We sell RC cars and boats under our own brand, and customers keep drowning their steering servos. I want a waterproof digital hobby servo in the 26 g class, made for us under contract, about 50,000 a year. It should work after half an hour under a metre of water (IP67). At 7.4 V it needs 1.27 N m at stall and 60 degrees in 0.11 s unloaded, drawing no more than 22 W. In normal use it lifts 2 kg on a 20 mm horn, on and off. Travel is 180 degrees. It must also run from older 4.8 V packs, where slower and weaker is fine. With its lead it can't weigh over 30 g.

It drops into the mini servo trays we already have. The opening is 33.5 x 17.5 mm, and the servo gets tipped in lead end first. Four screws sit on 39.4 x 8.4 mm, in rubber bushes that want 4.5 mm holes open to the ends. From the tray's top face there is 27 mm free below and 15 mm above, not counting the horn, and 50 mm end to end. Our horns have the 25-tooth spline, 5.9 mm across, and an M3 x 6 screw. The lead should be at least 200 mm and end in the usual three-way 2.54 mm receiver plug.

Price matters: this sits at the lower end of the middle of the shelf, so spend only where it breaks or leaks. The maker builds small geared drives and assembles by hand. Their finest gear hob is module 0.3, and they can't ream a hole under 2 mm.

## Design

**What the horn asks of the inside**

Lifting 2 kg at 20 mm takes 2 × 9.81 × 0.02 = 0.39 N m, so I rate the drive at 0.4 N m. Stall, at 1.27 N m, sizes the teeth, pins and seats. It puts 1.27 / 0.02 = 64 N on a 20 mm horn. The tray opening limits the body to 17.5 mm wide, and that limits every wheel.

**Fitting 333:1 between the walls**

1. **Motor and ratio.** I buy a cored brushed motor, 13 mm across and 14 mm long: 31,000 rpm, 6.6 mN m and 3 A at stall. A coreless motor costs more, and at free speed this one is just fast enough.
   - 60 degrees in 0.11 s is 91 rpm, so the ratio can't exceed 341.
   - 8:57, 10:40, 11:39 and 10:33 give 333:1.
   - The controller has to hold the motor to 2.9 A (point 11), which leaves 6.6 × 2.9 / 3 = 6.4 mN m. The torque then needs a gear efficiency of 1.27 / (0.0064 × 333) = 0.60.

2. **Four meshes, not three.** If the first mesh gives 7.1:1, two more would need 6.8:1 each. A 10-tooth pinion at module 0.3 then drives a 68-tooth wheel, 20.4 mm across its pitch circle. That is wider than the opening.

3. **A folded train.** With each gear on its own axis, motor and output would stand 6.5 + 7.5 + 7.5 + 8.6 = 30.1 mm apart, too far for a 33.5 mm opening once the motor and output wheel are added. Gears 1 and 3 therefore turn independently on one long pin, and gear 2 turns on a short pin over the motor. Motor and output end up 15.1 mm apart. The output shaft is waisted to 4.6 mm where the third wheel passes it, which leaves 0.28 mm.

4. **The first mesh.** At module 0.3 its 57-tooth wheel would be 17.1 mm across the pitch circle, and the gear room is 14.45 mm wide. It has to be module 0.2, which is finer than the hobs. The motor pinion is cut from drawn brass pinion wire, and the brass wheel's teeth are cut in one stroke of a pot broach.

**Where the torque goes**

5. **Steel in the middle.** By estimate, the second and third wheels carry 1470 and 1950 MPa on their flanks at stall. They and the three gear pinions are stainless steel 420 at 52 HRC, whose flanks yield at about 2450 MPa. The two steel wheels have grooved bores that take their pinion's own teeth, so flanks carry the torque. Only the ground tips are a tight fit, by 0.015 mm, because a hard wheel forced on tight flanks could crack.

6. **Aluminium at the output.** The last mesh carries 1.27 / 0.0066 = 192 N over a 3.75 mm face at module 0.4. That is 128 MPa of unit load, or about 425 MPa in the root with form and notch. 7075-T6 yields at 503 MPa. Steel would be safer, but this gear is about 850 mm³, so steel adds over 4 g and breaks the 30 g limit.

7. **Pins and bushes.**
   - The gear pins are 2 mm, the smallest that suits the reamer.
   - At stall the long pin puts about 176 N on its upper end. A brass bush at each end spreads this, leaving about 33 MPa on the plastic.
   - The output runs in two sintered bronze bushes, 6 x 8 x 2 and 4 x 7 x 3, with centres 13.55 mm apart. With tooth and horn loads in line, the upper one sees about 208 N, or 17 MPa. Ball bearings would cut play and friction, but they cost more.

8. **End stops.** A 2 mm spring pin in the output gear meets moulded stops 10 degrees past each end of travel. Stall puts 1.27 / 0.0045 = 282 N on a stop. The control loop normally keeps the pin clear.

**A case that is open from both sides and still dry**

9. **Three mouldings in PA6-GF30.** Motor and sensor load from below the deck and gears from above, so the middle piece is open at both ends. It holds all the lower gear seats. Aluminium is twice as dense and would take the servo past 30 g. At 50,000 a year the moulds are justified.

10. **Seals.**
    - Each case joint has a silicone ring, 0.7 mm high in a 0.54 mm groove: 23 % squeeze. It runs inside the screws.
    - A 6 x 0.8 O-ring on the output's 5.98 mm land is squeezed 21 %.
    - Each screw head has its own ring.
    - The lead leaves through a silicone grommet caught in the lower joint.

11. **Sensing and wiring.** A 5 kilohm hollow-shaft potentiometer sits under the output and turns with its D-shaped end. Its shaft floats, so the bushes take the side load. Motor tabs and potentiometer legs are soldered straight through the board, so the lead is the only wiring. The H-bridge uses MOSFETs of 5 A or more against the 3 A stall. At 3 A the motor alone would take 22.2 W, over the 22 W allowed, so the controller must read its current across a sense resistor on the board and limit it to 2.9 A. Neither resistor nor limit is in the model yet. The limit costs 3 % of the stall torque. The controller also cuts the drive after 3 s of stall to protect the motor.

**Making**

- Case pieces: injection moulded. Correct the core pins on the first shots, because the other seats must lie within a 0.12 mm zone of the long pin's.
- Case rings and grommet: pressed in silicone.
- Steel wheels and pinions: turned, hobbed and hardened in air so that the small bores keep their size.
- Output gear: turned in two set-ups, hobbed, spline pot broached, clear anodised.
- Control board: 0.8 mm FR4, with its parts on the lower face. Label: die-cut polyester.
- Bought: motor, potentiometer, pins, bushes, O-rings, screws, plug.

**Assembly and service**

1. Press the wheels on their pinions, the motor pinion on the motor and the stop pin into the output gear. Press the lower output bush and one pin bush into the deck and the other pin bush into the top case, then fit both pins from above the deck.
2. Glue in potentiometer and motor from below. Lay in the board, with lead and grommet already on it, and solder.
3. Fit gear 1, then gear 2. Lower gear 3 and the output together, because the third wheel sits in the waist. Set the output to neutral and grease.
4. Slide on the output bush. Pass the O-ring over the spline on a thimble.
5. Lay in the upper case ring and press on the top case. Pull on the horn thread to seat the bush and free the end play.
6. Fit the lower ring, the cover and four 1.6 x 24 screws with their O-rings from below, then the label.
7. Check travel, speed and current on every servo.

For service, the four screws release both ends. Renew the seals after opening.

**Check against the brief**

| Target | Verdict |
|---|---|
| 1.27 N m stall at 7.4 V | To be tested; needs 0.60 efficiency at the 2.9 A limit |
| 60 degrees in 0.11 s | 0.108 s at the motor's free speed; to be tested with gear drag, which may take only 2 % of the speed. If it takes more, the ratio must come down |
| 2 kg at 20 mm, on and off | 0.39 N m against 0.4 rated; motor heat to be tested |
| 22 W | Missed as drawn: 3.01 × 7.4 = 22.3 W at stall. Once the limit is added, 2.9 A for the motor and 0.01 A for the board make 2.91 × 7.4 = 21.5 W. The limit may err by only 2 %; watts and torque at stall are to be measured with it working |
| 4.8 V | Runs; about 0.17 s per 60 degrees and 0.85 N m |
| 180 degrees | Met; stops at 100 degrees each way |
| IP67 | To be tested on samples |
| 30 g | About 27 g by estimate before the lead's wires and the board's parts, which add 2 to 3 g; close to the limit, to be weighed |
| Tray opening | Met for the body: 32.5 x 16.9 mm below the ears; tipping the soft grommet through is to be tested |
| Tray screws | Met: 4.5 mm open holes on 39.4 x 8.4 mm |
| 27 below, 15 above, 50 long | Met: 24.4, 13.1 and 44.6 mm |
| Horn, screw and plug | Met: 25 teeth, 5.9 mm across; M3 thread 6.5 mm deep for the 6 mm screw; three-way 2.54 mm plug |
| Lead | Met: 220 mm |
| Hob and reamer limits | Met: hobbed teeth are module 0.3 and 0.4, reamed gear bores 2.02 mm; the motor pinion's 0.7 mm bore is drilled and pressed on a knurl |
| Price | Not costed |

**Weak spots**

- If the gears turn out better than about 71 % efficient at the 2.9 A limit, stall passes 1.5 N m and the output's tooth roots reach yield (1.27 × 503 / 425). Four meshes at a usual 95 % each would give 81 %, so this stays open: before release, the efficiency must be measured and the current limit lowered until stall lies between 1.27 and 1.5 N m.
- The output's flanks see about 1280 MPa at stall and bed in to the hard pinion. Frequent stalls will add play. How much is still to be found in a life test; if it is too much, the output wheel needs a wider face, and with it a longer third pinion and a taller case.
- Tooth backlash gives 0.49 degrees at the horn when new, and about 1 degree with bearing play.
- At the edge of the seat tolerances, about 1 % of servos may have a tight mesh. The current check has to catch them.
- The plastic is only 0.5 mm thick over the short pin, under the label, and about 0.4 mm between the long pin's hole and the corner of the label recess.

design.py (build123d, millimetres) builds the pieces and their assembly, and ends with product, the parts list, where each made piece names the folder of its shop programs. Its other words: bodies: what moves as one, the first standing still; joins: how the copies of a body hold; joints: a tree, each at 0 in the pose drawn; couples: gears, screws, belts and cables; cables: drawn only; order: each copy with the way it comes from, and how far; show: about six seconds of the product at work; yearly: how many are made in a year; spec: the ratings, loads, sizes and flows of such a product; drives: what moves each axis; tools: tool points with their payload; tolerances: datums, sizes and fits that matter, by piece. Part 1 of 2:

FILE: design.py
"""Waterproof 26 g digital hobby servo: moulded case in three pieces, four metal spur meshes, 25-tooth output."""

import collections
import functools
import math

from build123d import *


# ---- Case. Its three pieces share one origin: the floor under the middle of the body. +x is the cable end.
LENGTH, WIDTH, HEIGHT = 32.4, 16.8, 30.8
CORNER_R = 1.0
DRAFT = 0.5
BASE_Z = 0.3  # the servo stands on its four screw heads
LOWER_Z = BASE_Z + 6.0  # joint of bottom cover and middle case
UPPER_Z = BASE_Z + 19.0  # joint of middle case and top case
SHOULDER_Z = BASE_Z + HEIGHT
SEAM = 0.1  # edge break on the top case's rim
SLIT_L, END_SLIT_L, SLIT_H = 20.3, 7.0, 0.2  # reliefs in the joints; they end outside the sealing rings

EAR_Z, EAR_T = BASE_Z + 24.1, 2.3
EAR_SPAN, EAR_W, EAR_CORNER_R, EAR_TIP_R, EAR_EDGE_R, EAR_ROOT_R = 44.6, 16.2, 0.8, 0.3, 0.2, 0.4
MOUNT_X, MOUNT_Y, MOUNT_D, MOUNT_SLOT = 39.4, 8.4, 4.5, 2.6  # mini servo tray pattern, open holes for rubber bushes
PARTING_Z = EAR_Z + EAR_T / 2

SLOPE_X, SLOPE_ANGLE, SLOPE_R = -7.8, 10, 8.0  # the roof falls toward the motor end
BEVEL, BEVEL_R, ROOF_EDGE_R = 1.3, 0.6, 0.4  # and is bevelled at the cable end
OUTPUT_X = 7.7
PAD_Z, PAD_FROM, PAD_TO, PAD_W = SHOULDER_Z + 0.7, -10.7, 14.5, 15.0
LOBE_X, LOBE_R, WIDE_LOBE_R, PAD_CORNER_R, PAD_EDGE_R = -8.4, 4.3, 8.1, 0.4, 0.25
BOSS_D, BOSS_Z, BOSS_EDGE_R = 13.4, PAD_Z + 1.6, 0.5
CROWN_D, CROWN_Z, CROWN_EDGE_R, CROWN_BORE = 10.8, BOSS_Z + 0.5, 0.25, 6.2
LABEL_X, LABEL_L, LABEL_W, LABEL_T, LABEL_R = -5.8, 6.7, 12.1, 0.2, 1.0
LABEL_GAP, LABEL_RECESS, LABEL_RECESS_R = 0.15, 0.3, 0.4

NOTCH, NOTCH_H, BASE_EDGE_R = 2.9, 0.5, 0.3
FLOOR_T, INSIDE_R = 0.9, 0.4
SCREW_X, SCREW_Y = 29.0, 13.4
SCREW_D, SCREW_L, SCREW_PITCH, HEAD_D = 1.6, 24.0, 0.64, 2.8
HEAD_H = BASE_Z + NOTCH_H
CLEAR_D, PILOT_D, PILOT_DEPTH = 1.8, 1.3, 6.5  # the pilot is 0.85 of the screw at its mouth and 0.8 at the screw's tip
SCREW_CORD, SCREW_SEAT_D, SCREW_SEAT_H = 0.35, 2.4, 0.28

# ---- Joints: an eight-sided ring runs inside the screws. Grooves, lips and rooms are offsets of its path
RING_L, RING_W, RING_CUT, RING_R = 30.7, 15.1, 4.2, 2.0
CORD_W, CORD_H, CORD_EDGE_R, GROOVE_W, GROOVE_H = 0.53, 0.7, 0.18, 0.75, 0.54
LIP_T, LIP_H, LIP_PLAY, LEAD_IN = 0.8, 0.8, 0.05, 0.3
LIP_OUT = -GROOVE_W / 2
LIP_IN = LIP_OUT - LIP_T
ROOM = LIP_OUT + LIP_PLAY

# ---- Gear train from the motor on: 333 to 1
# The shift is plus on the pinion and minus on the wheel; tip_cut modules come off the pinion's addendum, so that its tips keep a land.
Mesh = collections.namedtuple("Mesh", "module pinion wheel angle shift tip_cut backlash")
MESH_1 = Mesh(0.2, 8, 57, 20, 0.55, 0.1, 0.04)  # finer than the hobs, so its teeth are drawn and broached
MESH_2 = Mesh(0.3, 10, 40, 20, 0.65, 0.1, 0.04)
MESH_3 = Mesh(0.3, 11, 39, 20, 0.45, 0, 0.035)
MESH_4 = Mesh(0.4, 10, 33, 25, 0.25, 0, 0.04)
PINION_BACKLASH = 0.005  # off each pinion's teeth, whose tips are narrow; the rest of a mesh's backlash comes off its wheel
CENTRES = [mesh.module * (mesh.pinion + mesh.wheel) / 2 for mesh in (MESH_1, MESH_2, MESH_3, MESH_4)]
RATIOS = [mesh.wheel / mesh.pinion for mesh in (MESH_1, MESH_2, MESH_3, MESH_4)]
LONG_PIN_X = OUTPUT_X - CENTRES[3]  # carries gears 1 and 3
SHORT_PIN_X = LONG_PIN_X - CENTRES[2]  # carries gear 2
MOTOR_X = LONG_PIN_X - CENTRES[0]
AXIS_ZONE = 0.12  # position of the other seats to the long pin's, which is one of the axes of every mesh
SEAT_LIMITS, WIDE_SEAT_LIMITS = [-0.025, 0.045], [-0.04, 0.045]  # on the seats' diameters: no bush is loose at the upper limit
PIN_D, LONG_PIN_L, SHORT_PIN_L = 2.0, 13.6, 10.5  # push fits, shut in between deck and roof
PIN_END_PLAY, RUNNING_PLAY = 0.1, 0.02  # running play: on the diameter of each pin and journal
GEAR_BORE = PIN_D + RUNNING_PLAY
PIN_BUSH_D, PIN_BUSH_L, BUSH_CHAMFER = 4.0, 1.6, 0.15  # a bush at each end of the long pin spreads its load on the nylon
BUSH_GRIP = 0.05  # of a pressed bush in its seat
WHEEL_1_T, WHEEL_2_T, WHEEL_3_T, OUTPUT_T = 0.9, 0.9, 1.6, 3.75
WHEEL_1_BORE, WHEEL_2_BORE, WHEEL_3_BORE = 3.0, 3.6, 4.2
WHEEL_2_PILOT, WHEEL_3_PILOT = 3.05, 3.45  # the steel wheels' bores are splined from here outward, to take the stub's teeth
STUB_GRIP, STUB_PROUD, STUB_CHAMFER = 0.015, 0.1, 0.2  # each wheel is pressed on the turned-down teeth of its pinion, up to their shoulder
STUB_1_GRIP = 0.025  # the first wheel has a plain bore, and drives by this grip alone
PINION_1_L, PINION_2_L, PINION_3_L = 4.0, 7.55, 6.05
PINION_1_CHAMFER = 0.5  # clears the output wheel, whose tips pass over it
END_PLAY, EDGE_BREAK = 0.08, 0.1  # end play: at each thrust face
PASS_GAP = 0.5  # between gears that pass over each other; half of it is left when all end play is taken up

# ---- Deck of the middle case
DECK_UNDER_Z, THRUST_D, THRUST_H = UPPER_Z - 1.8, 4.0, 0.15
DECK_Z = DECK_UNDER_Z + PIN_BUSH_L - THRUST_H
GEAR_1_Z = DECK_Z + THRUST_H + END_PLAY
GEAR_3_Z = GEAR_1_Z + PINION_1_L + END_PLAY
GEAR_2_Z = GEAR_3_Z - PASS_GAP - WHEEL_2_T - STUB_PROUD
RECESS_D, TOWER_D, TOWER_Z, CHAMBER_D, CHAMBER_Z = 12.0, 6.4, GEAR_2_Z - END_PLAY, 2.7, UPPER_Z + 1.1
LONG_PIN_Z, SHORT_PIN_Z = DECK_UNDER_Z, CHAMBER_Z
LOWER_BUSH_BORE, LOWER_BUSH_D, LOWER_BUSH_L, LOWER_BOSS_D = 4.0, 7.0, 3.0, 9.8  # ISO 2795 bush
LOWER_BUSH_Z = DECK_Z - LOWER_BUSH_L
FOOT_T, FOOT_W = 0.8, 6.0  # the floors that the deck's two bushes are pressed down to
POT_Z = LOWER_BUSH_Z - FOOT_T
POCKET_H, POCKET_WALL, GLUE_GAP, FLAT_PLAY, NOSE_PLAY, NOSE_GAP, RIB_T, RIB_H = 6.0, 1.0, 0.06, 0.02, 0.01, 0.15, 0.9, 2.0

# ---- Inside of the top case
ROOF_Z, ROOF_BEVEL = SHOULDER_Z - 1.1, BEVEL + 0.6
SEAT_Z, SHORT_SEAT_D, LONG_SEAT_D = GEAR_3_Z + PINION_3_L + END_PLAY, 4.4, 6.4
BUSH_Z, BUSH_BORE, BUSH_D, BUSH_L = ROOF_Z, 6.0, 8.0, 2.0  # it goes on the shaft first, and the top case is pressed over it
BUSH_WAY_D = BUSH_D + LEAD_IN  # its way between the stops
SEAL_BORE, SEAL_CORD, SEAL_SEAT_D, SEAL_SEAT_H = 6.0, 0.8, 7.25, 1.05  # squeezed by 21 %, the ring fills 75 % of its gland
STOP_ANGLE, STOP_L, STOP_Y, STOP_GAP, STOP_CRADLE = 100, 3.7, 3.7, 0.35, 0.6  # hard stops 10 degrees past the travel

# ---- Output gear
TRAVEL = 90  # each way from neutral, for pulses of 500 to 2500 microseconds
SPLINE_TEETH, SPLINE_D, SPLINE_L, SPLINE_CHAMFER = 25, 5.9, 3.7, 0.45  # 25T hobby servo spline, with straight V flanks
SPLINE_ROOT_D, SPLINE_LAND = 5.35, 0.1  # a land on each crest and in each root
RELIEF_D, RELIEF_L = 5.3, 0.1  # the broach runs out here, above the seal
SPLINE_Z = CROWN_Z + 3.6
HORN_THREAD, HORN_PITCH, HORN_DEPTH, HORN_DRILL_DEPTH, HORN_SINK_D = 3.0, 0.5, 6.5, 8.0, 3.7  # takes the M3 x 6 horn screw
OUTPUT_Z = POT_Z - 2.6  # lower end of the shaft, the piece's origin
OUTPUT_H = SPLINE_Z - OUTPUT_Z
JOURNAL_D, LOWER_JOURNAL_D = BUSH_BORE - RUNNING_PLAY, LOWER_BUSH_BORE - RUNNING_PLAY  # the upper one is the seal's land too
HUB_D, HUB_FOOT = 4.8, DECK_Z + END_PLAY - OUTPUT_Z  # the hub stands on the lower bush
WHEEL_TOP = GEAR_3_Z + PINION_3_L - STUB_PROUD - WHEEL_3_T - PASS_GAP - OUTPUT_Z
HUB_H = WHEEL_TOP - OUTPUT_T
WAIST_D, WAIST_L, WAIST_R = 4.6, 2.5, 0.5  # the third wheel runs in it
COLLAR_D, COLLAR_H = 6.8, BUSH_Z - END_PLAY - OUTPUT_Z
FLAT_DEPTH, FLAT_L = 0.5, 2.8  # D end for a 4 mm hollow-shaft potentiometer, 3.5 over the flat
STOP_PIN_D, STOP_PIN_L, STOP_PIN_WALL, STOP_PIN_SLIT = 2.0, 6.0, 0.4, 0.2  # ISO 8752 spring pin, 2.35 across when free
STOP_PIN_R, STOP_PIN_SINK = 4.5, 0.2  # pressed in from below until the ram meets the wheel

# ---- Motor, potentiometer and board
MOTOR_D, MOTOR_FLATS, MOTOR_L, MOTOR_NOSE_D, MOTOR_NOSE_H, MOTOR_TAIL_H = 13.0, 12.0, 14.0, 4.0, 0.7, 1.0  # the flats clock the motor, and with it the board
SHAFT_D, SHAFT_L, KNURL_D, KNURL_ROOT_D, KNURL_TEETH = 0.8, 2.7, 0.8, 0.68, 12
TAB_PITCH, TAB_W, TAB_T, TAB_L, TAB_HOLE = 8.4, 1.0, 0.3, 1.3, 1.3
MOTOR_PINION_L, MOTOR_PINION_BORE = 1.7, 0.7
UNIT_PLAY = 0.05  # inside the bought units
POT_W, POT_H, POT_NOSE_D, POT_NOSE_H, POT_SKIN = 9.0, 4.0, 5.8, 0.7, 0.4
POT_SHAFT_D, POT_FLOAT = 6.5, 0.1  # its hollow shaft floats in the body, so that the bushes take all side load
LEG_Y, LEG_PITCH, LEG_W, LEG_HOLE, LEG_PROUD = -5.2, 1.6, 0.5, 0.8, 0.8  # its three legs reach through the board
BOARD_T, BOARD_GAP, BOARD_HOLE_D = 0.8, 0.25, 4.4
BOARD_TOP_Z = DECK_UNDER_Z - MOTOR_L
BOARD_Z = BOARD_TOP_Z - BOARD_T
LEDGE_X, LEDGE_L, LEDGE_Y, LEDGE_GAP = 18.0, 2.0, 6.3, 0.25
LEAD_PAD_X, LEAD_PAD_PITCH, LEAD_HOLE = 9.4, 2.1, 0.8

# ---- Grommet, lead and plug
WIRE_D = 1.3
WIRE_WEB, WIRE_GRIP = 0.4, 0.08  # the web that bonds the wires, and the grommet's grip on them
LEAD_Z = LOWER_Z + 1.5
GROMMET_X = LENGTH / 2 - 0.1  # outer face of the wall at the notch
FLANGE_W, FLANGE_H, FLANGE_T, FLANGE_R, FLANGE_EDGE_R = 6.4, 4.4, 1.1, 0.9, 0.45
BOOT_W, BOOT_H, BOOT_L, BOOT_R, BOOT_TAPER, BOOT_EDGE_R = 5.5, 3.2, 3.1, 0.8, 7, 0.25
NECK_W, NECK_H, NECK_R, NECK_SQUEEZE, NECK_GROOVE_H, KEEPER_T = 5.4, 3.0, 0.8, 0.2, 0.42, 0.7
NECK_L = GROMMET_X - (RING_L / 2 + LIP_IN)
LEAD_DIP, COIL_X, COIL_R, COIL_RISE = 20, 57.0, 12.0, 1.5  # the 220 mm lead lies coiled beside the servo
PLUG_L, PLUG_W, PLUG_H, PLUG_PITCH = 14.0, 7.9, 2.7, 2.54  # three-way JR servo plug
CONTACT_W, CONTACT_L, PLUG_NOSE, PIN_HOLE = 1.6, 11.0, 0.8, 0.9  # for 0.64 square header pins
PLUG_X, PLUG_Y = COIL_X + 6.0, -22.0

ON_BASE = (Align.CENTER, Align.CENTER, Align.MIN)
HANGING = (Align.CENTER, Align.CENTER, Align.MAX)
OVER = (180, 0, 0)


def level(z):
    return Plane.XY.offset(z)


def lean(height):
    """How far a drafted wall moves over this height."""
    return height * math.tan(math.radians(DRAFT))


def shift_of(mesh, teeth):
    return mesh.shift if teeth == mesh.pinion else -mesh.shift


def backlash_of(mesh, teeth):
    return PINION_BACKLASH if teeth == mesh.pinion else round(mesh.backlash - PINION_BACKLASH, 3)


def tip_diameter(mesh, teeth):
    return mesh.module * (teeth + 2 + 2 * shift_of(mesh, teeth) - 2 * mesh.tip_cut * (teeth == mesh.pinion))


def body_plan(z):
    """Outline of the case at height z: nominal at the upper joint, narrowing toward the base."""
    grow = lean(z - UPPER_Z)
    with BuildSketch(level(z)) as plan:
        RectangleRounded(LENGTH + 2 * grow, WIDTH + 2 * grow, CORNER_R + grow)
    return plan.sketch


def ring_plan(out, z):
    """The sealing ring's path, moved outward by out, at height z."""
    with BuildSketch(level(z)) as plan:
        Rectangle(RING_L + 2 * out, RING_W + 2 * out)
        chamfer(plan.vertices(), RING_CUT + out * (2 - math.sqrt(2)))
        fillet(plan.vertices(), RING_R + out)
    return plan.sketch


def ring_band(inner, outer, z):
    return ring_plan(outer, z) - ring_plan(inner, z)


def screw_places(z):
    return [(i * SCREW_X / 2, j * SCREW_Y / 2, z) for i in (-1, 1) for j in (-1, 1)]


def ledge_places(z):
    """Where the board is supported, just inside each long wall."""
    return [(i * LEDGE_X / 2, j * (RING_W / 2 + LIP_OUT - LIP_T / 2), z) for i in (-1, 1) for j in (-1, 1)]


def teeth_plan(mesh, teeth, z=0.0, over=0.0):
    """Involute teeth of a mesh's pinion or wheel at height z, the first one on +x; over: drawn so far past the tips."""
    module, shift = mesh.module, shift_of(mesh, teeth)
    pressure, pitch_r = math.radians(mesh.angle), module * teeth / 2
    base_r, root_r = pitch_r * math.cos(pressure), pitch_r + module * (shift - 1.25)
    tip_r = tip_diameter(mesh, teeth) / 2 + over
    thickness = module * (math.pi / 2 + 2 * shift * math.tan(pressure)) - backlash_of(mesh, teeth)
    involute = lambda a: math.tan(a) - a
    half = lambda r: thickness / (2 * pitch_r) + involute(pressure) - involute(math.acos(min(base_r / r, 1)))
    point = lambda r, a: (r * math.cos(a), r * math.sin(a))
    radii, step = [root_r + (tip_r - root_r) * k / 5 for k in range(6)], 2 * math.pi / teeth
    with BuildSketch(level(z)) as plan:
        with BuildLine():
            for middle in (k * step for k in range(teeth)):
                rising = [point(r, middle - half(r)) for r in radii]
                falling = [point(r, middle + half(r)) for r in reversed(radii)]
                Spline(rising)
                ThreePointArc(rising[-1], point(tip_r, middle), falling[0])
                Spline(falling)
                ThreePointArc(falling[-1], point(root_r, middle + step / 2), point(root_r, middle + step - half(root_r)))
        make_face()
    return plan.sketch


def roof_profile(z, bevel):
    """Side view of what lies under a roof at height z, with its slope and its bevel."""
    end, past = LENGTH / 2, 1.0
    fall = (SLOPE_X + end + past) * math.tan(math.radians(SLOPE_ANGLE))
    with BuildSketch(Plane.XZ) as profile:
        Polygon((-end - past, 0), (end + past, 0), (end + past, z - bevel - past), (end - bevel, z), (SLOPE_X, z), (-end - past, z - fall), align=None)
        ridge = profile.vertices().group_by(Axis.Y)[-1].sort_by(Axis.X)
        fillet(ridge[0], SLOPE_R)
        fillet(profile.vertices().group_by(Axis.Y)[-1].sort_by(Axis.X)[-1], BEVEL_R)
    return profile.sketch


def roof_rim(solid):
    """The edges where a solid's roof meets its walls."""
    edges = [edge for face in solid.faces() if face.normal_at().Z > 0.3 for edge in face.edges()]
    return [edge for edge in edges if sum(edge.is_same(other) for other in edges) == 1]


def mounting_ears():
    """Both ears as one plate, with four open holes."""
    with BuildPart() as ears:
        with BuildSketch(level(EAR_Z)) as plan:
            RectangleRounded(EAR_SPAN, EAR_W, EAR_CORNER_R)
            with GridLocations(MOUNT_X, MOUNT_Y, 2, 2):
                Circle(MOUNT_D / 2, mode=Mode.SUBTRACT)
            with GridLocations(EAR_SPAN, MOUNT_Y, 2, 2):
                Rectangle(EAR_SPAN - MOUNT_X, MOUNT_SLOT, mode=Mode.SUBTRACT)
            fillet([v for v in plan.vertices() if abs(abs(abs(v.Y) - MOUNT_Y / 2) - MOUNT_SLOT / 2) < 0.01], EAR_TIP_R)
        extrude(amount=EAR_T)
        fillet(ears.edges().filter_by(Plane.XY), EAR_EDGE_R)
    return ears.part


def ear_blends():
    """The blend at the root of each ear; it follows the body round its corners."""
    top, grow = EAR_Z + EAR_T, lean(PARTING_Z - UPPER_Z) - lean(EAR_T + EAR_ROOT_R)
    with BuildPart() as blends:
        with BuildSketch(level(top)) as outline:
            RectangleRounded(LENGTH + 2 * grow, WIDTH + 2 * grow, CORNER_R + grow)
        with BuildSketch(Plane.XZ) as section:
            with Locations((LENGTH / 2 + grow, top)):
                Rectangle(2 * EAR_ROOT_R, 2 * EAR_ROOT_R)
            with Locations((LENGTH / 2 + grow + EAR_ROOT_R, top + EAR_ROOT_R)):
                Circle(EAR_ROOT_R, mode=Mode.SUBTRACT)
        sweep(section.sketch, path=outline.sketch.wire())
        with Locations((0, 0, top)):
            Box(EAR_SPAN, EAR_W - 2 * EAR_EDGE_R, EAR_T, mode=Mode.INTERSECT)
    return blends.part


def bush_seat(diameter, length, lead_in):
    """Room for a bush or a pin that enters at z = 0 and goes up, with its lead-in."""
    with BuildPart() as seat:
        Cylinder(diameter / 2, length, align=ON_BASE)
        Cone(diameter / 2 + lead_in, diameter / 2, lead_in, align=ON_BASE)
    return seat.part


def roof_pad():
    """The raised pad with its two lobes, the label's recess and the stepped output boss."""
    foot = SHOULDER_Z - BEVEL - 0.5
    with BuildPart() as pad:
        with BuildSketch(level(foot)) as plan:
            with Locations(((PAD_FROM + PAD_TO) / 2, 0)):
                Rectangle(PAD_TO - PAD_FROM, PAD_W)
            with Locations((LOBE_X, 0)):
                Circle(LOBE_R)
            with Locations((OUTPUT_X, 0)):
                Circle(WIDE_LOBE_R)
            Rectangle(2 * LENGTH, PAD_W, mode=Mode.INTERSECT)
            fillet([v for v in plan.vertices() if min(abs(v.X - PAD_FROM), abs(v.X - PAD_TO)) < 0.01], PAD_CORNER_R)
        extrude(amount=PAD_Z - foot)
        fillet(pad.edges().group_by(Axis.Z)[-1], PAD_EDGE_R)
        for diameter, under, top, edge in ((BOSS_D, PAD_Z, BOSS_Z, BOSS_EDGE_R), (CROWN_D, BOSS_Z, CROWN_Z, CROWN_EDGE_R)):
            with Locations((OUTPUT_X, 0, under)):
                Cylinder(diameter / 2, top - under, align=ON_BASE)
            fillet(pad.edges().group_by(Axis.Z)[-1], edge)
        with BuildSketch(level(PAD_Z)):
            with Locations((LABEL_X, 0)):
                RectangleRounded(LABEL_L + 2 * LABEL_GAP, LABEL_W + 2 * LABEL_GAP, LABEL_RECESS_R)
        extrude(amount=-LABEL_RECESS, mode=Mode.SUBTRACT)
    return pad.part


def stop_plan(z):
    """The two travel stops: each runs into a side wall, cradles the stop pin, and stands clear of the third wheel and of the bush's way in."""
    pin_x, pin_y = OUTPUT_X + STOP_PIN_R * math.cos(math.radians(STOP_ANGLE)), STOP_PIN_R * math.sin(math.radians(STOP_ANGLE))
    with BuildSketch(level(z)) as plan:
        with Locations((pin_x - STOP_PIN_D / 2 + STOP_CRADLE - STOP_L / 2, 0)):
            with GridLocations(1, STOP_Y + WIDTH / 2, 1, 2):
                Rectangle(STOP_L, WIDTH / 2 - STOP_Y)
        with Locations((pin_x, pin_y), (pin_x, -pin_y)):
            Circle(STOP_PIN_D / 2, mode=Mode.SUBTRACT)
        with Locations((LONG_PIN_X, 0)):
            Circle(tip_diameter(MESH_3, MESH_3.wheel) / 2 + STOP_GAP, mode=Mode.SUBTRACT)
        with Locations((OUTPUT_X, 0)):
            Circle(BUSH_WAY_D / 2, mode=Mode.SUBTRACT)
    return plan.sketch


def gear_room():
    """The room inside the top case, less its pin seats and travel stops."""
    stop_z = OUTPUT_Z + WHEEL_TOP + STOP_GAP
    with BuildPart() as room:
        extrude(ring_plan(ROOM, UPPER_Z), amount=ROOF_Z - UPPER_Z + 1, taper=DRAFT)
        extrude(roof_profile(ROOF_Z, ROOF_BEVEL), amount=WIDTH, both=True, mode=Mode.INTERSECT)
        fillet(roof_rim(room.part), INSIDE_R)
        for x, diameter in ((LONG_PIN_X, LONG_SEAT_D), (SHORT_PIN_X, SHORT_SEAT_D)):
            with Locations((x, 0, SEAT_Z)):
                Cylinder(diameter / 2, PIN_BUSH_L, align=ON_BASE, mode=Mode.SUBTRACT)
        extrude(stop_plan(stop_z), amount=PAD_Z - stop_z, dir=(0, 0, 1), mode=Mode.SUBTRACT)
    return room.part


@functools.cache
def make_top_case():
    with BuildPart() as case:
        # Shell, drafted both ways from the middle of the ears
        extrude(body_plan(PARTING_Z), amount=PAD_Z - PARTING_Z, taper=DRAFT)
        extrude(roof_profile(SHOULDER_Z, BEVEL), amount=WIDTH, both=True, mode=Mode.INTERSECT)
        fillet(roof_rim(case.part), ROOF_EDGE_R)
        extrude(body_plan(PARTING_Z), amount=UPPER_Z - PARTING_Z, taper=DRAFT)
        chamfer(case.edges().group_by(Axis.Z)[0], SEAM)
        add(mounting_ears())
        add(ear_blends())
        add(roof_pad())
        add(gear_room(), mode=Mode.SUBTRACT)
        # Seats of the bush and the output ring, and the spline's way out
        with Locations((OUTPUT_X, 0, BUSH_Z)):
            add(bush_seat(BUSH_D - BUSH_GRIP, BUSH_L, BUSH_CHAMFER), mode=Mode.SUBTRACT)
            Cylinder(SEAL_SEAT_D / 2, BUSH_L + SEAL_SEAT_H, align=ON_BASE, mode=Mode.SUBTRACT)
            Cylinder(CROWN_BORE / 2, CROWN_Z - BUSH_Z, align=ON_BASE, mode=Mode.SUBTRACT)
        with Locations((OUTPUT_X, 0, BUSH_Z + BUSH_L)):
            Cone(SEAL_SEAT_D / 2 + LEAD_IN / 2, SEAL_SEAT_D / 2, LEAD_IN, align=ON_BASE, mode=Mode.SUBTRACT)
        # Blind seats of the long pin's bush and of the short pin
        with Locations((LONG_PIN_X, 0, SEAT_Z)):
            add(bush_seat(PIN_BUSH_D - BUSH_GRIP, PIN_BUSH_L, BUSH_CHAMFER), mode=Mode.SUBTRACT)
            Cylinder(PIN_D / 2 + PIN_END_PLAY, LONG_PIN_Z + LONG_PIN_L + PIN_END_PLAY - SEAT_Z, align=ON_BASE, mode=Mode.SUBTRACT)
        with Locations((SHORT_PIN_X, 0, SEAT_Z)):
            add(bush_seat(PIN_D, SHORT_PIN_Z + SHORT_PIN_L + PIN_END_PLAY - SEAT_Z, LEAD_IN), mode=Mode.SUBTRACT)
        # Pilot holes of the thread-forming screws
        with Locations(*screw_places(UPPER_Z)):
            Cone(PILOT_D / 2 + lean(PILOT_DEPTH / 2), PILOT_D / 2 - lean(PILOT_DEPTH / 2), PILOT_DEPTH, align=ON_BASE, mode=Mode.SUBTRACT)
            Cone(CLEAR_D / 2, CLEAR_D / 2 - LEAD_IN, LEAD_IN, align=ON_BASE, mode=Mode.SUBTRACT)
    return case.part


def can_plan(x, z, gap=0.0, flat_gap=0.0):
    """Outline of the motor's can with its axis at x, at height z, with so much room at its arcs and flats."""
    with BuildSketch(level(z)) as plan:
        with Locations((x, 0)):
            Circle(MOTOR_D / 2 + gap)
            Rectangle(2 * MOTOR_D, MOTOR_FLATS + 2 * flat_gap, mode=Mode.INTERSECT)
    return plan.sketch


def motor_pocket():
    """The collar under the deck that holds the motor's can and clocks it by its flats; it runs into the side walls."""
    outer_r, mouth_z, grow = MOTOR_D / 2 + POCKET_WALL, DECK_UNDER_Z - POCKET_H, lean(POCKET_H)
    with BuildPart() as pocket:
        with BuildSketch(level(DECK_UNDER_Z)):
            with Locations((MOTOR_X, 0)):
                Circle(outer_r)
            with Locations((MOTOR_X + 0.6 * outer_r, 0)):
                Rectangle(2 * outer_r, WIDTH, align=(Align.MAX, Align.CENTER))
        extrude(amount=-POCKET_H, taper=DRAFT)
        # Floor of the pin bush's seat, beside the can
        with Locations((LONG_PIN_X, 0, DECK_UNDER_Z)):
            Box(2 * PIN_BUSH_D, FOOT_W, FOOT_T, align=HANGING)
        extrude(can_plan(MOTOR_X, mouth_z, GLUE_GAP + grow, FLAT_PLAY + grow), amount=POCKET_H, taper=DRAFT, mode=Mode.SUBTRACT)
        extrude(can_plan(MOTOR_X, mouth_z, GLUE_GAP + LEAD_IN, FLAT_PLAY + LEAD_IN), amount=LEAD_IN, taper=45, mode=Mode.SUBTRACT)
    return pocket.part


def potentiometer_seat():
    """The boss of the lower bush, which the potentiometer lies against, and the ribs that key its body."""
    half, rib_z = POT_W / 2 + LIP_PLAY, POT_Z - RIB_H
    with BuildPart() as seat:
        with BuildSketch(level(DECK_UNDER_Z)):
            with Locations((OUTPUT_X - half - RIB_T / 2, 0)):
                Rectangle(RIB_T, WIDTH)
            with Locations((OUTPUT_X, 0)):
                with GridLocations(POT_W / 2, 1, 2, 1):
                    Rectangle(RIB_T, WIDTH)
        extrude(amount=rib_z - DECK_UNDER_Z, taper=DRAFT)
        with Locations((OUTPUT_X, 0, POT_Z)):
            Cylinder(LOWER_BOSS_D / 2, DECK_UNDER_Z - POT_Z, align=ON_BASE)
            Box(2 * half, 2 * half, RIB_H, align=HANGING, mode=Mode.SUBTRACT)
        with BuildSketch(level(rib_z)):
            with Locations((OUTPUT_X, 0)):
                Rectangle(2 * (half + LEAD_IN), 2 * (half + LEAD_IN))
        extrude(amount=LEAD_IN, taper=45, mode=Mode.SUBTRACT)
    return seat.part


def motor_room():
    """The room under the deck, less the motor's pocket and the potentiometer's seat."""
    with BuildPart() as room:
        extrude(ring_plan(LIP_IN, LOWER_Z), amount=DECK_UNDER_Z - LOWER_Z, taper=DRAFT)
        fillet(roof_rim(room.part), INSIDE_R)
        add(motor_pocket(), mode=Mode.SUBTRACT)
        add(potentiometer_seat(), mode=Mode.SUBTRACT)
    return room.part


def wheel_recess():
    """The room of the first wheel over the deck."""
    with BuildPart() as recess:
        with Locations((LONG_PIN_X, 0, DECK_Z)):
            Cone(RECESS_D / 2, RECESS_D / 2 + lean(TOWER_Z - DECK_Z), TOWER_Z - DECK_Z, align=ON_BASE)
    return recess.part


def locating_lip(z, way):
    """The lip that enters the top case (way 1) or the bottom cover (way -1), with its lead-in."""
    with BuildPart() as lip:
        extrude(ring_plan(LIP_OUT, z), amount=way * LIP_H, taper=DRAFT)
        chamfer(lip.edges().group_by(Axis.Z)[-1 if way > 0 else 0], LEAD_IN)
        extrude(ring_plan(LIP_IN + lean(LIP_H), z + way * LIP_H), amount=-way * LIP_H, taper=DRAFT, mode=Mode.SUBTRACT)
    return lip.part


def neck_plan(grow, drop):
    """End view of the grommet's neck, grown at its top and sides and carried down by drop."""
    with BuildSketch(Plane.YZ) as plan:
        with Locations((0, NECK_H / 2 + grow)):
            Rectangle(NECK_W + 2 * grow, NECK_H + grow + drop, align=(Align.CENTER, Align.MAX))
        fillet(plan.vertices().group_by(Axis.Y)[-1], NECK_R + grow)
    return plan.sketch


@functools.cache
def make_middle_case():
    with BuildPart() as case:
        extrude(body_plan(UPPER_Z), amount=LOWER_Z - UPPER_Z, taper=DRAFT)
        add(motor_room(), mode=Mode.SUBTRACT)
        add(locating_lip(UPPER_Z, 1))
        add(locating_lip(LOWER_Z, -1))
        # Legs that the board lies against
        with BuildSketch(level(LOWER_Z)):
            with Locations(*ledge_places(0)):
                Rectangle(LEDGE_L, LIP_T)
        extrude(amount=BOARD_TOP_Z - LOWER_Z, taper=DRAFT)
        # Deck, with the tower of the short pin; the first wheel's room cuts into the tower and opens the motor pinion's chamber
        extrude(ring_plan(LIP_IN, UPPER_Z), amount=DECK_Z - UPPER_Z, mode=Mode.SUBTRACT)
        with Locations((SHORT_PIN_X, 0, DECK_Z)):
            Cylinder(TOWER_D / 2, TOWER_Z - THRUST_H - DECK_Z, align=ON_BASE)
            Cylinder(THRUST_D / 2, TOWER_Z - DECK_Z, align=ON_BASE)
        add(wheel_recess(), mode=Mode.SUBTRACT)
        with Locations((MOTOR_X, 0, DECK_UNDER_Z)):
            add(bush_seat(MOTOR_NOSE_D + 2 * NOSE_PLAY, MOTOR_NOSE_H + NOSE_GAP, BUSH_CHAMFER), mode=Mode.SUBTRACT)
            Cylinder(CHAMBER_D / 2, CHAMBER_Z - DECK_UNDER_Z, align=ON_BASE, mode=Mode.SUBTRACT)
        with Locations((OUTPUT_X, 0, POT_Z)):
            add(bush_seat(POT_NOSE_D + 2 * NOSE_PLAY, FOOT_T, BUSH_CHAMFER), mode=Mode.SUBTRACT)
        # Seats of the lower bush, the long pin's bush and the short pin, which stands on the chamber's rim
        for x, top, floor, diameter, lead_in in ((OUTPUT_X, DECK_Z, LOWER_BUSH_Z, LOWER_BUSH_D - BUSH_GRIP, LEAD_IN),
                                                 (LONG_PIN_X, DECK_Z, LONG_PIN_Z, PIN_BUSH_D - BUSH_GRIP, BUSH_CHAMFER),
                                                 (SHORT_PIN_X, TOWER_Z, SHORT_PIN_Z, PIN_D, BUSH_CHAMFER)):
            with Locations(Location((x, 0, top), OVER)):
                add(bush_seat(diameter, top - floor, lead_in), mode=Mode.SUBTRACT)
        # Ring grooves, and the reliefs in the lands outside them
        for z, way in ((UPPER_Z, -1), (LOWER_Z, 1)):
            extrude(ring_band(LIP_OUT, GROOVE_W / 2, z), amount=GROOVE_H, dir=(0, 0, way), mode=Mode.SUBTRACT)
            with BuildSketch(level(z)):
                with GridLocations(1, RING_W + 2, 1, 2):
                    Rectangle(SLIT_L, 2)
            extrude(amount=way * SLIT_H, mode=Mode.SUBTRACT)
            with BuildSketch(level(z)):
                with Locations(*[(side * (RING_L / 2 + 1), 0) for side in ((-1, 1) if z == UPPER_Z else (-1,))]):
                    Rectangle(2, END_SLIT_L)
            extrude(amount=way * SLIT_H / 2, mode=Mode.SUBTRACT)
        # Notch of the grommet
        notch = Pos(GROMMET_X, 0, LEAD_Z) * neck_plan(0, LIP_H)
        extrude(notch, amount=NECK_L + 1, both=True, mode=Mode.SUBTRACT)
        # Screw holes, cored from both ends
        half = (UPPER_Z - LOWER_Z) / 2
        with Locations(*screw_places(LOWER_Z + half)):
            Cone(CLEAR_D / 2 - lean(half), CLEAR_D / 2, half, align=ON_BASE, mode=Mode.SUBTRACT)
            Cone(CLEAR_D / 2, CLEAR_D / 2 - lean(half), half, align=HANGING, mode=Mode.SUBTRACT)
    return case.part


@functools.cache
def make_bottom_cover():
    floor_z = BASE_Z + FLOOR_T
    with BuildPart() as cover:
        extrude(body_plan(LOWER_Z), amount=BASE_Z - LOWER_Z, taper=DRAFT)
        fillet(cover.edges().group_by(Axis.Z)[0], BASE_EDGE_R)
        # Corner notches for the screw heads
        with BuildSketch(level(BASE_Z)):
            with GridLocations(LENGTH, WIDTH, 2, 2):
                RectangleRounded(LENGTH - SCREW_X + NOTCH, WIDTH - SCREW_Y + NOTCH, NOTCH / 2)
        extrude(amount=NOTCH_H, mode=Mode.SUBTRACT)
        extrude(ring_plan(ROOM, LOWER_Z), amount=floor_z - LOWER_Z, taper=DRAFT, mode=Mode.SUBTRACT)
        fillet(cover.edges().filter_by_position(Axis.Z, floor_z - 0.01, floor_z + 0.01).filter_by(Plane.XY), INSIDE_R)
        # Ledges that catch the board in a knock; they stand off it, so that the cover always shuts
        with Locations(*ledge_places(floor_z)):
            Box(LEDGE_L, 2 * (RING_W / 2 + LIP_OUT - LIP_T / 2 - LEDGE_Y) + 0.2, BOARD_Z - LEDGE_GAP - floor_z, align=ON_BASE)
        with Locations(*screw_places(HEAD_H)):
            Cone(CLEAR_D / 2 - lean(LOWER_Z - HEAD_H), CLEAR_D / 2, LOWER_Z - HEAD_H, align=ON_BASE, mode=Mode.SUBTRACT)
            Cylinder(SCREW_SEAT_D / 2, SCREW_SEAT_H, align=ON_BASE, mode=Mode.SUBTRACT)
    return cover.part


def make_case_ring():
    """Upright cord with round corners: squeezed by 23 %, it fills 85 % of its groove."""
    with BuildPart() as ring:
        extrude(ring_band(-CORD_W / 2, CORD_W / 2, 0), amount=CORD_H / 2, both=True)
        fillet(ring.edges().filter_by(Plane.XY), CORD_EDGE_R)
    return ring.part


def wire_way(x):
    """End view of the three bonded wires."""
    with BuildSketch(Plane.YZ.offset(x)) as plan:
        with GridLocations(WIRE_D, 1, 3, 1):
            Circle(WIRE_D / 2 - WIRE_GRIP)
        Rectangle(2 * WIRE_D, WIRE_WEB)
    return plan.sketch


def make_grommet():
    """Origin: the lead's middle on the wall's outer face. A flange on each side of the wall holds it."""
    with BuildPart() as grommet:
        with BuildSketch(Plane.YZ):
            RectangleRounded(FLANGE_W, FLANGE_H, FLANGE_R)
        extrude(amount=FLANGE_T)
        fillet(grommet.edges().filter_by(Plane.YZ), FLANGE_EDGE_R)
        with BuildSketch(Plane.YZ):
            RectangleRounded(BOOT_W, BOOT_H, BOOT_R)
        extrude(amount=BOOT_L, taper=BOOT_TAPER)
        fillet(grommet.edges().group_by(Axis.X)[-1], BOOT_EDGE_R)
        extrude(neck_plan(NECK_SQUEEZE, 0), amount=-NECK_L)
        extrude(Pos(-NECK_L, 0, 0) * neck_plan(KEEPER_T, LIP_H), amount=-KEEPER_T)
        # The lower case ring's groove runs on under the neck, shallower because both are soft
        with Locations((RING_L / 2 - GROMMET_X, 0, LOWER_Z - LEAD_Z)):
            Box(GROOVE_W, FLANGE_W, NECK_GROOVE_H, align=ON_BASE, mode=Mode.SUBTRACT)
        extrude(wire_way(0), amount=BOOT_L + NECK_L, both=True, mode=Mode.SUBTRACT)
    return grommet.part


def make_label():
    with BuildPart() as label:
        with BuildSketch():
            RectangleRounded(LABEL_L, LABEL_W, LABEL_R)
        extrude(amount=LABEL_T)
    return label.part


def splined_bore(mesh, bore, pilot):
    """A wheel's bore with grooves for the stub of that mesh's pinion: tight on its ground tips, size for size on the flanks, which drive."""
    with BuildSketch() as plan:
        add(teeth_plan(mesh, mesh.pinion))
        Circle(bore / 2, mode=Mode.INTERSECT)
        Circle(pilot / 2)
    return plan.sketch


def wheel(mesh, thickness, pilot, grooves=None):
    with BuildPart() as gear:
        extrude(teeth_plan(mesh, mesh.wheel), amount=thickness)
        if grooves:
            extrude(grooves, amount=thickness, mode=Mode.SUBTRACT)
        else:
            Cylinder(pilot / 2, thickness, align=ON_BASE, mode=Mode.SUBTRACT)
        with Locations((0, 0, thickness)):
            Cone(pilot / 2 - EDGE_BREAK, pilot / 2 + EDGE_BREAK, 2 * EDGE_BREAK, align=HANGING, mode=Mode.SUBTRACT)
    return gear.part


def pinion_profile(mesh, length, wheel_t, wheel_bore, chamfer_l, grip):
    """(radius, z) along the outside of a pinion's blank: the stub for its wheel, then the full teeth with their chamfer."""
    stub_r, tip_r, shoulder = (wheel_bore + grip) / 2, tip_diameter(mesh, mesh.pinion) / 2, wheel_t + STUB_PROUD
    return [(stub_r - STUB_CHAMFER, 0), (stub_r, STUB_CHAMFER), (stub_r, shoulder), (tip_r, shoulder), (tip_r, length - chamfer_l), (tip_r - chamfer_l, length)]


def pinion(mesh, length, wheel_t, wheel_bore, chamfer_l=EDGE_BREAK, grip=STUB_GRIP):
    bore_r = GEAR_BORE / 2
    with BuildPart() as gear:
        with BuildSketch(Plane.XZ):
            Polygon((bore_r + EDGE_BREAK, length), (bore_r, length - EDGE_BREAK), (bore_r, EDGE_BREAK), (bore_r + EDGE_BREAK, 0),
                    *pinion_profile(mesh, length, wheel_t, wheel_bore, chamfer_l, grip), align=None)
        revolve(axis=Axis.Z)
        extrude(teeth_plan(mesh, mesh.pinion, over=0.01), amount=length, mode=Mode.INTERSECT)
    return gear.part


def make_first_wheel():
    return wheel(MESH_1, WHEEL_1_T, WHEEL_1_BORE)


def make_second_wheel():
    return wheel(MESH_2, WHEEL_2_T, WHEEL_2_PILOT, splined_bore(MESH_3, WHEEL_2_BORE, WHEEL_2_PILOT))


def make_third_wheel():
    return wheel(MESH_3, WHEEL_3_T, WHEEL_3_PILOT, splined_bore(MESH_4, WHEEL_3_BORE, WHEEL_3_PILOT))


def make_first_pinion():
    return pinion(MESH_2, PINION_1_L, WHEEL_1_T, WHEEL_1_BORE, PINION_1_CHAMFER, STUB_1_GRIP)


def make_second_pinion():
    return pinion(MESH_3, PINION_2_L, WHEEL_2_T, WHEEL_2_BORE)


def make_third_pinion():
    return pinion(MESH_4, PINION_3_L, WHEEL_3_T, WHEEL_3_BORE)


def make_motor_pinion():
    with BuildPart() as gear:
        extrude(teeth_plan(MESH_1, MESH_1.pinion), amount=MOTOR_PINION_L)
        Cylinder(MOTOR_PINION_BORE / 2, MOTOR_PINION_L, align=ON_BASE, mode=Mode.SUBTRACT)
    return gear.part


def output_lower_profile():
    """(radius, z) along the output gear's shaft, from its lower end to the wheel."""
    journal_r = LOWER_JOURNAL_D / 2
    return [(journal_r - LEAD_IN, 0), (journal_r, LEAD_IN), (journal_r, HUB_FOOT), (HUB_D / 2, HUB_FOOT), (HUB_D / 2, HUB_H)]


def output_upper_profile():
    """The same from the collar on: journal and seal land, the relief, and the spline's blank."""
    spline_z = OUTPUT_H - SPLINE_L
    relief_top = spline_z - (SPLINE_D - RELIEF_D) / 2
    land_top = relief_top - RELIEF_L - (JOURNAL_D - RELIEF_D) / 2
    return [(COLLAR_D / 2, COLLAR_H), (JOURNAL_D / 2, COLLAR_H), (JOURNAL_D / 2, land_top), (RELIEF_D / 2, relief_top - RELIEF_L), (RELIEF_D / 2, relief_top),
            (SPLINE_D / 2, spline_z), (SPLINE_D / 2, OUTPUT_H - SPLINE_CHAMFER), (SPLINE_D / 2 - SPLINE_CHAMFER, OUTPUT_H)]


def spline_groove():
    """Corners of the V groove on +x, drawn on past the crests."""
    half = math.pi / SPLINE_TEETH - SPLINE_LAND / SPLINE_D
    root, crest = Vector(SPLINE_ROOT_D / 2, SPLINE_LAND / 2), Vector(math.cos(half), math.sin(half)) * SPLINE_D / 2
    past = crest + (crest - root) * 0.1
    return [(past.X, -past.Y), (root.X, -root.Y), (root.X, root.Y), (past.X, past.Y)]


@functools.cache
def make_output_gear():
    tap_drill, waist_top = HORN_THREAD - HORN_PITCH, WHEEL_TOP + WAIST_L
    with BuildPart() as gear:
        with BuildSketch(Plane.XZ) as shaft:
            Polygon((0, 0), *output_lower_profile(), (COLLAR_D / 2, HUB_H), (COLLAR_D / 2, WHEEL_TOP), (WAIST_D / 2, WHEEL_TOP), (WAIST_D / 2, waist_top), (COLLAR_D / 2, waist_top),
                    *output_upper_profile(), (0, OUTPUT_H), align=None)
            fillet([v for v in shaft.vertices() if abs(v.X - WAIST_D / 2) < 0.001], WAIST_R)
        revolve(axis=Axis.Z)
        extrude(teeth_plan(MESH_4, MESH_4.wheel, z=HUB_H), amount=OUTPUT_T)
        # Spline
        with BuildSketch(level(OUTPUT_H)):
            with PolarLocations(0, SPLINE_TEETH):
                Polygon(*spline_groove(), align=None)
        extrude(amount=-SPLINE_L - (SPLINE_D - RELIEF_D + RELIEF_L) / 2, mode=Mode.SUBTRACT)
        # Blind thread for the horn screw
        with Locations((0, 0, OUTPUT_H)):
            Cylinder(HORN_THREAD / 2, HORN_DEPTH, align=HANGING, mode=Mode.SUBTRACT)
            Cylinder(tap_drill / 2, HORN_DRILL_DEPTH, align=HANGING, mode=Mode.SUBTRACT)
            Cone(tap_drill / 2, HORN_SINK_D / 2, (HORN_SINK_D - tap_drill) / 2, align=HANGING, mode=Mode.SUBTRACT)
        # Flat that turns the potentiometer, and the stop pin's hole
        with Locations((LOWER_BUSH_BORE / 2, 0)):
            Box(2 * FLAT_DEPTH, LOWER_BUSH_BORE, FLAT_L, align=ON_BASE, mode=Mode.SUBTRACT)
        with Locations((STOP_PIN_R, 0, HUB_H)):
            add(bush_seat(STOP_PIN_D, OUTPUT_T, STOP_PIN_SINK), mode=Mode.SUBTRACT)
    return gear.part


def make_control_board():
    """Bare board. It lies face down: its parts hang toward the bottom cover."""
    with BuildPart() as board:
        extrude(ring_plan(ROOM - BOARD_GAP, 0), amount=BOARD_T)
        with Locations((MOTOR_X, 0)):
            Hole(BOARD_HOLE_D / 2)
            with GridLocations(1, TAB_PITCH, 1, 2):
                Hole(TAB_HOLE / 2)
        with Locations((LEAD_PAD_X, 0)):
            with GridLocations(1, LEAD_PAD_PITCH, 1, 3):
                Hole(LEAD_HOLE / 2)
        with Locations((OUTPUT_X, -LEG_Y)):
            with GridLocations(LEG_PITCH, 1, 3, 1):
                Hole(LEG_HOLE / 2)
    return board.part


# ---- Bought parts
def make_motor():
    """Can, end cap and solder tabs. Origin: the middle of the front face."""
    with BuildPart() as motor:
        extrude(can_plan(0, 0), amount=-MOTOR_L)
        fillet(motor.edges().group_by(Axis.Z)[-1], 0.5)
        Cylinder(MOTOR_NOSE_D / 2, MOTOR_NOSE_H, align=ON_BASE)
        with Locations((0, 0, -MOTOR_L)):
            Cylinder(MOTOR_NOSE_D / 2, MOTOR_TAIL_H, align=HANGING)
            with GridLocations(1, TAB_PITCH, 1, 2):
                Box(TAB_W, TAB_T, TAB_L, align=HANGING)
        with Locations((0, 0, -MOTOR_L)):
            Cylinder(SHAFT_D / 2 + 0.02, MOTOR_L + MOTOR_NOSE_H, align=ON_BASE, mode=Mode.SUBTRACT)
        with Locations((0, 0, -1.0)):
            Cylinder(0.35 * MOTOR_D, MOTOR_L - 3, align=HANGING, mode=Mode.SUBTRACT)
    return motor.part


def make_motor_rotor():
    """Shaft with its knurled end, armature and commutator."""
    knurl_z = SHAFT_L - MOTOR_PINION_L
    with BuildPart() as rotor:
        with Locations((0, 0, knurl_z)):
            Cylinder(SHAFT_D / 2, knurl_z + MOTOR_L - UNIT_PLAY, align=HANGING)
        with BuildSketch(level(knurl_z)):
            Polygon(*(Vector((KNURL_ROOT_D if k % 2 else KNURL_D) / 2, 0).rotate(Axis.Z, k * 180 / KNURL_TEETH) for k in range(2 * KNURL_TEETH)), align=None)
        extrude(amount=MOTOR_PINION_L)
        with Locations((0, 0, -1.0 - UNIT_PLAY)):
            Cylinder(0.35 * MOTOR_D - 0.2, MOTOR_L - 6, align=HANGING)
            Cylinder(SHAFT_D, MOTOR_L - 3 - 2 * UNIT_PLAY, align=HANGING)
    return rotor.part

def make_potentiometer():
    """Body, spigot and three long legs. Origin: the middle of the face that lies on the deck's boss."""
    knee_z = POT_SKIN - POT_H
    with BuildPart() as pot:
        with BuildSketch():
            RectangleRounded(POT_W, POT_W, 0.8)
        extrude(amount=-POT_H)
        Cylinder(POT_NOSE_D / 2, POT_NOSE_H, align=ON_BASE)
        with Locations((0, LEG_Y, knee_z)):
            with GridLocations(LEG_PITCH, 1, 3, 1):
                Box(LEG_W, TAB_T, POT_Z + knee_z - BOARD_Z + LEG_PROUD, align=HANGING)
                Box(LEG_W, -LEG_Y - POT_W / 2 + POT_SKIN, TAB_T, align=(Align.CENTER, Align.MIN, Align.MAX))
        with Locations((0, 0, -POT_SKIN)):
            Cylinder(POT_SHAFT_D / 2 + POT_FLOAT, POT_H - 2 * POT_SKIN, align=HANGING, mode=Mode.SUBTRACT)
            Cylinder(LOWER_BUSH_BORE / 2 + LEAD_IN, POT_SKIN + POT_NOSE_H, align=ON_BASE, mode=Mode.SUBTRACT)
    return pot.part


def make_potentiometer_shaft():
    """Hollow shaft that carries the wiper; its D hole is a push fit on the output gear."""
    top, length = -POT_SKIN - UNIT_PLAY, POT_H - 2 * (POT_SKIN + UNIT_PLAY)
    with BuildPart() as shaft:
        with Locations((0, 0, top)):
            Cylinder(POT_SHAFT_D / 2, length, align=HANGING)
        with BuildSketch(level(top)):
            Circle(LOWER_JOURNAL_D / 2)
            with Locations((LOWER_BUSH_BORE / 2, 0)):
                Rectangle(2 * FLAT_DEPTH, LOWER_BUSH_BORE, mode=Mode.SUBTRACT)
        extrude(amount=-length, mode=Mode.SUBTRACT)
        chamfer(shaft.faces().sort_by(Axis.Z)[-1].inner_wires().edges(), LEAD_IN)
    return shaft.part


def plain_bush(bore, diameter, length):
    with BuildPart() as bush:
        Cylinder(diameter / 2, length, align=ON_BASE)
        Hole(bore / 2)
        chamfer(bush.edges().filter_by(GeomType.CIRCLE).group_by(SortBy.RADIUS)[0], BUSH_CHAMFER)
        chamfer(bush.edges().filter_by(GeomType.CIRCLE).group_by(SortBy.RADIUS)[-1], EDGE_BREAK)
    return bush.part


def make_output_bush():
    return plain_bush(BUSH_BORE, BUSH_D, BUSH_L)


def make_lower_bush():
    return plain_bush(LOWER_BUSH_BORE, LOWER_BUSH_D, LOWER_BUSH_L)


def make_pin_bush():
    return plain_bush(PIN_D, PIN_BUSH_D, PIN_BUSH_L)


def dowel(diameter, length):
    with BuildPart() as pin:
        Cylinder(diameter / 2, length, align=ON_BASE)
        chamfer(pin.edges().filter_by(GeomType.CIRCLE), diameter / 10)
    return pin.part


def make_long_pin():
    return dowel(PIN_D, LONG_PIN_L)


def make_short_pin():
    return dowel(PIN_D, SHORT_PIN_L)


def make_stop_pin():
    """As it sits in its hole, with the slit toward the output's axis."""
    with BuildPart() as pin:
        add(dowel(STOP_PIN_D, STOP_PIN_L))
        Hole(STOP_PIN_D / 2 - STOP_PIN_WALL)
        Box(STOP_PIN_D, STOP_PIN_SLIT, STOP_PIN_L, align=(Align.MAX, Align.CENTER, Align.MIN), mode=Mode.SUBTRACT)
    return pin.part


def o_ring(bore, cord):
    with BuildPart() as ring:
        Torus((bore + cord) / 2, cord / 2)
    return ring.part


def make_output_ring():
    return o_ring(SEAL_BORE, SEAL_CORD)


def make_screw_ring():
    return o_ring(SCREW_D, SCREW_CORD)


def make_case_screw():
    """Small pan head with a cross recess."""
    with BuildPart() as screw:
        Cylinder(HEAD_D / 2, HEAD_H, align=ON_BASE)
        fillet(screw.edges().group_by(Axis.Z)[-1], HEAD_H / 2)
        Cylinder(SCREW_D / 2, SCREW_L, align=HANGING)
        chamfer(screw.edges().group_by(Axis.Z)[0], LEAD_IN)
        with BuildSketch(level(HEAD_H)):
            Rectangle(SCREW_D, 0.4)
            Rectangle(0.4, SCREW_D)
        extrude(amount=-0.6, mode=Mode.SUBTRACT)
    return screw.part


def make_plug_housing():
    """Origin: the middle of the face where the wires enter. Two bevelled edges key it."""
    with BuildPart() as plug:
        Box(PLUG_L, PLUG_W, PLUG_H, align=(Align.MIN, Align.CENTER, Align.CENTER))
        chamfer(plug.edges().filter_by(Axis.X).group_by(Axis.Z)[-1], 0.6)
        with GridLocations(1, PLUG_PITCH, 1, 3):
            Box(PLUG_L - PLUG_NOSE, CONTACT_W, CONTACT_W, align=(Align.MIN, Align.CENTER, Align.CENTER), mode=Mode.SUBTRACT)
            Box(PLUG_L, PIN_HOLE, PIN_HOLE, align=(Align.MIN, Align.CENTER, Align.CENTER), mode=Mode.SUBTRACT)
    return plug.part


def make_plug_contact():
    with BuildPart() as contact:
        Box(CONTACT_L, CONTACT_W, CONTACT_W, align=(Align.MIN, Align.CENTER, Align.CENTER))
        with Locations((CONTACT_L, 0, 0)):
            Box(CONTACT_L, PIN_HOLE, PIN_HOLE, mode=Mode.SUBTRACT)
    return contact.part


def lead_wire(lane):
    """Way of one wire: out of its board hole, through the grommet, down to the floor, round the coil and into the plug. lane -1 is on -y."""
    y, dip = lane * WIRE_D, math.radians(LEAD_DIP)
    floor_z, radius, keeper_x = WIRE_D / 2 + 0.05, COIL_R - y, GROMMET_X - NECK_L - KEEPER_T
    way = [([LEAD_PAD_X, lane * LEAD_PAD_PITCH, BOARD_TOP_Z], [0, 0, 1]),
           ([LEAD_PAD_X, lane * LEAD_PAD_PITCH, LEAD_Z - (keeper_x - LEAD_PAD_X)], [0, 0, 1]),
           ([keeper_x, y, LEAD_Z], [1, 0, 0]),
           ([GROMMET_X + BOOT_L, y, LEAD_Z], [1, 0, 0]),
           ([GROMMET_X + 9, y, LEAD_Z - 1.9], [math.cos(dip), 0, -math.sin(dip)]),
           ([COIL_X - 13, y, floor_z], [1, 0, 0])]
    for quarter in range(8):
        a = quarter * math.pi / 2
        way.append(([COIL_X + radius * math.sin(a), COIL_R - radius * math.cos(a), floor_z + COIL_RISE * quarter / 3], [math.cos(a), math.sin(a), 0]))
    way.append(([COIL_X - COIL_R + y, 2, floor_z + COIL_RISE * 8 / 3], [0, -1, 0]))
    way.append(([PLUG_X - 4, PLUG_Y + y, PLUG_H / 2], [1, 0, 0]))
    way.append(([PLUG_X + PLUG_L - PLUG_NOSE - CONTACT_L, PLUG_Y + lane * PLUG_PITCH, PLUG_H / 2], [1, 0, 0]))
    return [["case", at, heading] for at, heading in way]


if __name__ == "__main__":
    gear_3_top = GEAR_3_Z + PINION_3_L
    case_ring, screw, screw_ring, contact, pin_bush = make_case_ring(), make_case_screw(), make_screw_ring(), make_plug_contact(), make_pin_bush()
    assembly = Compound(children=[
        Location() * make_middle_case(),  # Middle case-1
        Location() * make_top_case(),  # Top case-1
        Location() * make_bottom_cover(),  # Bottom cover-1
        Location((0, 0, UPPER_Z - GROOVE_H / 2)) * case_ring,  # Case ring-1
        Location((0, 0, LOWER_Z + GROOVE_H / 2)) * case_ring,  # Case ring-2
        *[Location(at, OVER) * screw for at in screw_places(HEAD_H)],  # Case screw
        *[Location(at) * screw_ring for at in screw_places(HEAD_H + SCREW_SEAT_H / 2)],  # Screw ring
        Location((LABEL_X, 0, PAD_Z - LABEL_RECESS)) * make_label(),  # Label-1
        Location((GROMMET_X, 0, LEAD_Z)) * make_grommet(),  # Grommet-1
        Location((MOTOR_X, 0, DECK_UNDER_Z)) * make_motor(),  # Motor-1
        Location((MOTOR_X, 0, DECK_UNDER_Z)) * make_motor_rotor(),  # Motor rotor-1
        Location((MOTOR_X, 0, DECK_UNDER_Z + SHAFT_L - MOTOR_PINION_L)) * make_motor_pinion(),  # Motor pinion-1
        Location((LONG_PIN_X, 0, LONG_PIN_Z)) * pin_bush,  # Pin bush-1
        Location((LONG_PIN_X, 0, SEAT_Z)) * pin_bush,  # Pin bush-2
        Location((LONG_PIN_X, 0, LONG_PIN_Z)) * make_long_pin(),  # Long pin-1
        Location((SHORT_PIN_X, 0, SHORT_PIN_Z)) * make_short_pin(),  # Short pin-1
        Location((LONG_PIN_X, 0, GEAR_1_Z), (0, 0, 180 / MESH_2.pinion)) * make_first_pinion(),  # First pinion-1
        Location((LONG_PIN_X, 0, GEAR_1_Z + STUB_PROUD)) * make_first_wheel(),  # First wheel-1
        Location((SHORT_PIN_X, 0, GEAR_2_Z)) * make_second_pinion(),  # Second pinion-1
        Location((SHORT_PIN_X, 0, GEAR_2_Z + STUB_PROUD)) * make_second_wheel(),  # Second wheel-1
        Location((LONG_PIN_X, 0, gear_3_top), OVER) * make_third_pinion(),  # Third pinion-1
        Location((LONG_PIN_X, 0, gear_3_top - STUB_PROUD), OVER) * make_third_wheel(),  # Third wheel-1
        Location((OUTPUT_X, 0, OUTPUT_Z)) * make_output_gear(),  # Output gear-1
        Location((OUTPUT_X + STOP_PIN_R, 0, OUTPUT_Z + HUB_H)) * make_stop_pin(),  # Stop pin-1
        Location((OUTPUT_X, 0, LOWER_BUSH_Z)) * make_lower_bush(),  # Lower bush-1
        Location((OUTPUT_X, 0, BUSH_Z)) * make_output_bush(),  # Output bush-1
        Location((OUTPUT_X, 0, BUSH_Z + BUSH_L + SEAL_SEAT_H / 2)) * make_output_ring(),  # Output ring-1
        Location((OUTPUT_X, 0, POT_Z)) * make_potentiometer(),  # Potentiometer-1
        Location((OUTPUT_X, 0, POT_Z)) * make_potentiometer_shaft(),  # Potentiometer shaft-1
        Location((0, 0, BOARD_TOP_Z), OVER) * make_control_board(),  # Control board-1
        Location((PLUG_X, PLUG_Y, PLUG_H / 2)) * make_plug_housing(),  # Plug housing-1
        *[Location((PLUG_X + PLUG_L - PLUG_NOSE - CONTACT_L, PLUG_Y + lane * PLUG_PITCH, PLUG_H / 2)) * contact for lane in (-1, 0, 1)],  # Plug contact
    ])


def case_tolerances(*seats):
    """Limits of a case's gear seats, each given as (x, z, diameter, limits). The datums are the upper joint and the first two seats."""
    datum, *others = [{"at": [x, 0, z], "d": diameter, "size": limits} for x, z, diameter, limits in seats]
    return {"datums": [[SCREW_X / 2 - CLEAR_D, SCREW_Y / 2, UPPER_Z], *([x + diameter / 2, 0, z] for x, z, diameter, _ in seats[:2])],
            "features": [datum, *({**seat, "position": AXIS_ZONE} for seat in others)]}


BLUE, UP, DOWN = "#2450b4 plastic", [0, 0, 1], [0, 0, -1]
MOTOR = "brushed DC motor 13 x 14, 12 over its flats, neodymium magnets, 7.4 V, 31000 rpm, stall 3 A and 6.6 mN m, knurled 0.8 mm shaft"
POT = "servo potentiometer 9 mm, 5 kilohm linear, 220 degrees, hollow shaft with a 4 mm D hole, long legs"
PLUG = "JR servo plug, 3-way 2.54, 3 A"
product = {
    "name": "Waterproof digital hobby servo, 26 g, metal gears",
    "yearly": 50000,
    "pieces": {
        "Top case": {"folder": "top_case", "material": "PA6-GF30", "finish": BLUE},
        "Middle case": {"folder": "middle_case", "material": "PA6-GF30", "finish": BLUE},
        "Bottom cover": {"folder": "bottom_cover", "material": "PA6-GF30", "finish": BLUE},
        "Case ring": {"folder": "case_ring", "material": "silicone", "finish": "black rubber"},
        "Grommet": {"folder": "grommet", "material": "silicone", "finish": "black rubber"},
        "Label": {"folder": "label", "material": "PET", "finish": "#dcdfe8 plastic"},
        "Motor pinion": {"folder": "motor_pinion", "material": "brass C360", "finish": "brass"},
        "First wheel": {"folder": "first_wheel", "material": "brass C360", "finish": "brass"},
        # At stall the flanks of these two wheels bear 1470 and 1950 MPa, and their roots 350 and 580: like the pinions they are hardened to 52 HRC, whose flanks yield at 2450.
        "Second wheel": {"folder": "second_wheel", "material": "stainless steel 420", "finish": "steel"},
        "Third wheel": {"folder": "third_wheel", "material": "stainless steel 420", "finish": "steel"},
        "First pinion": {"folder": "first_pinion", "material": "stainless steel 420", "finish": "steel"},
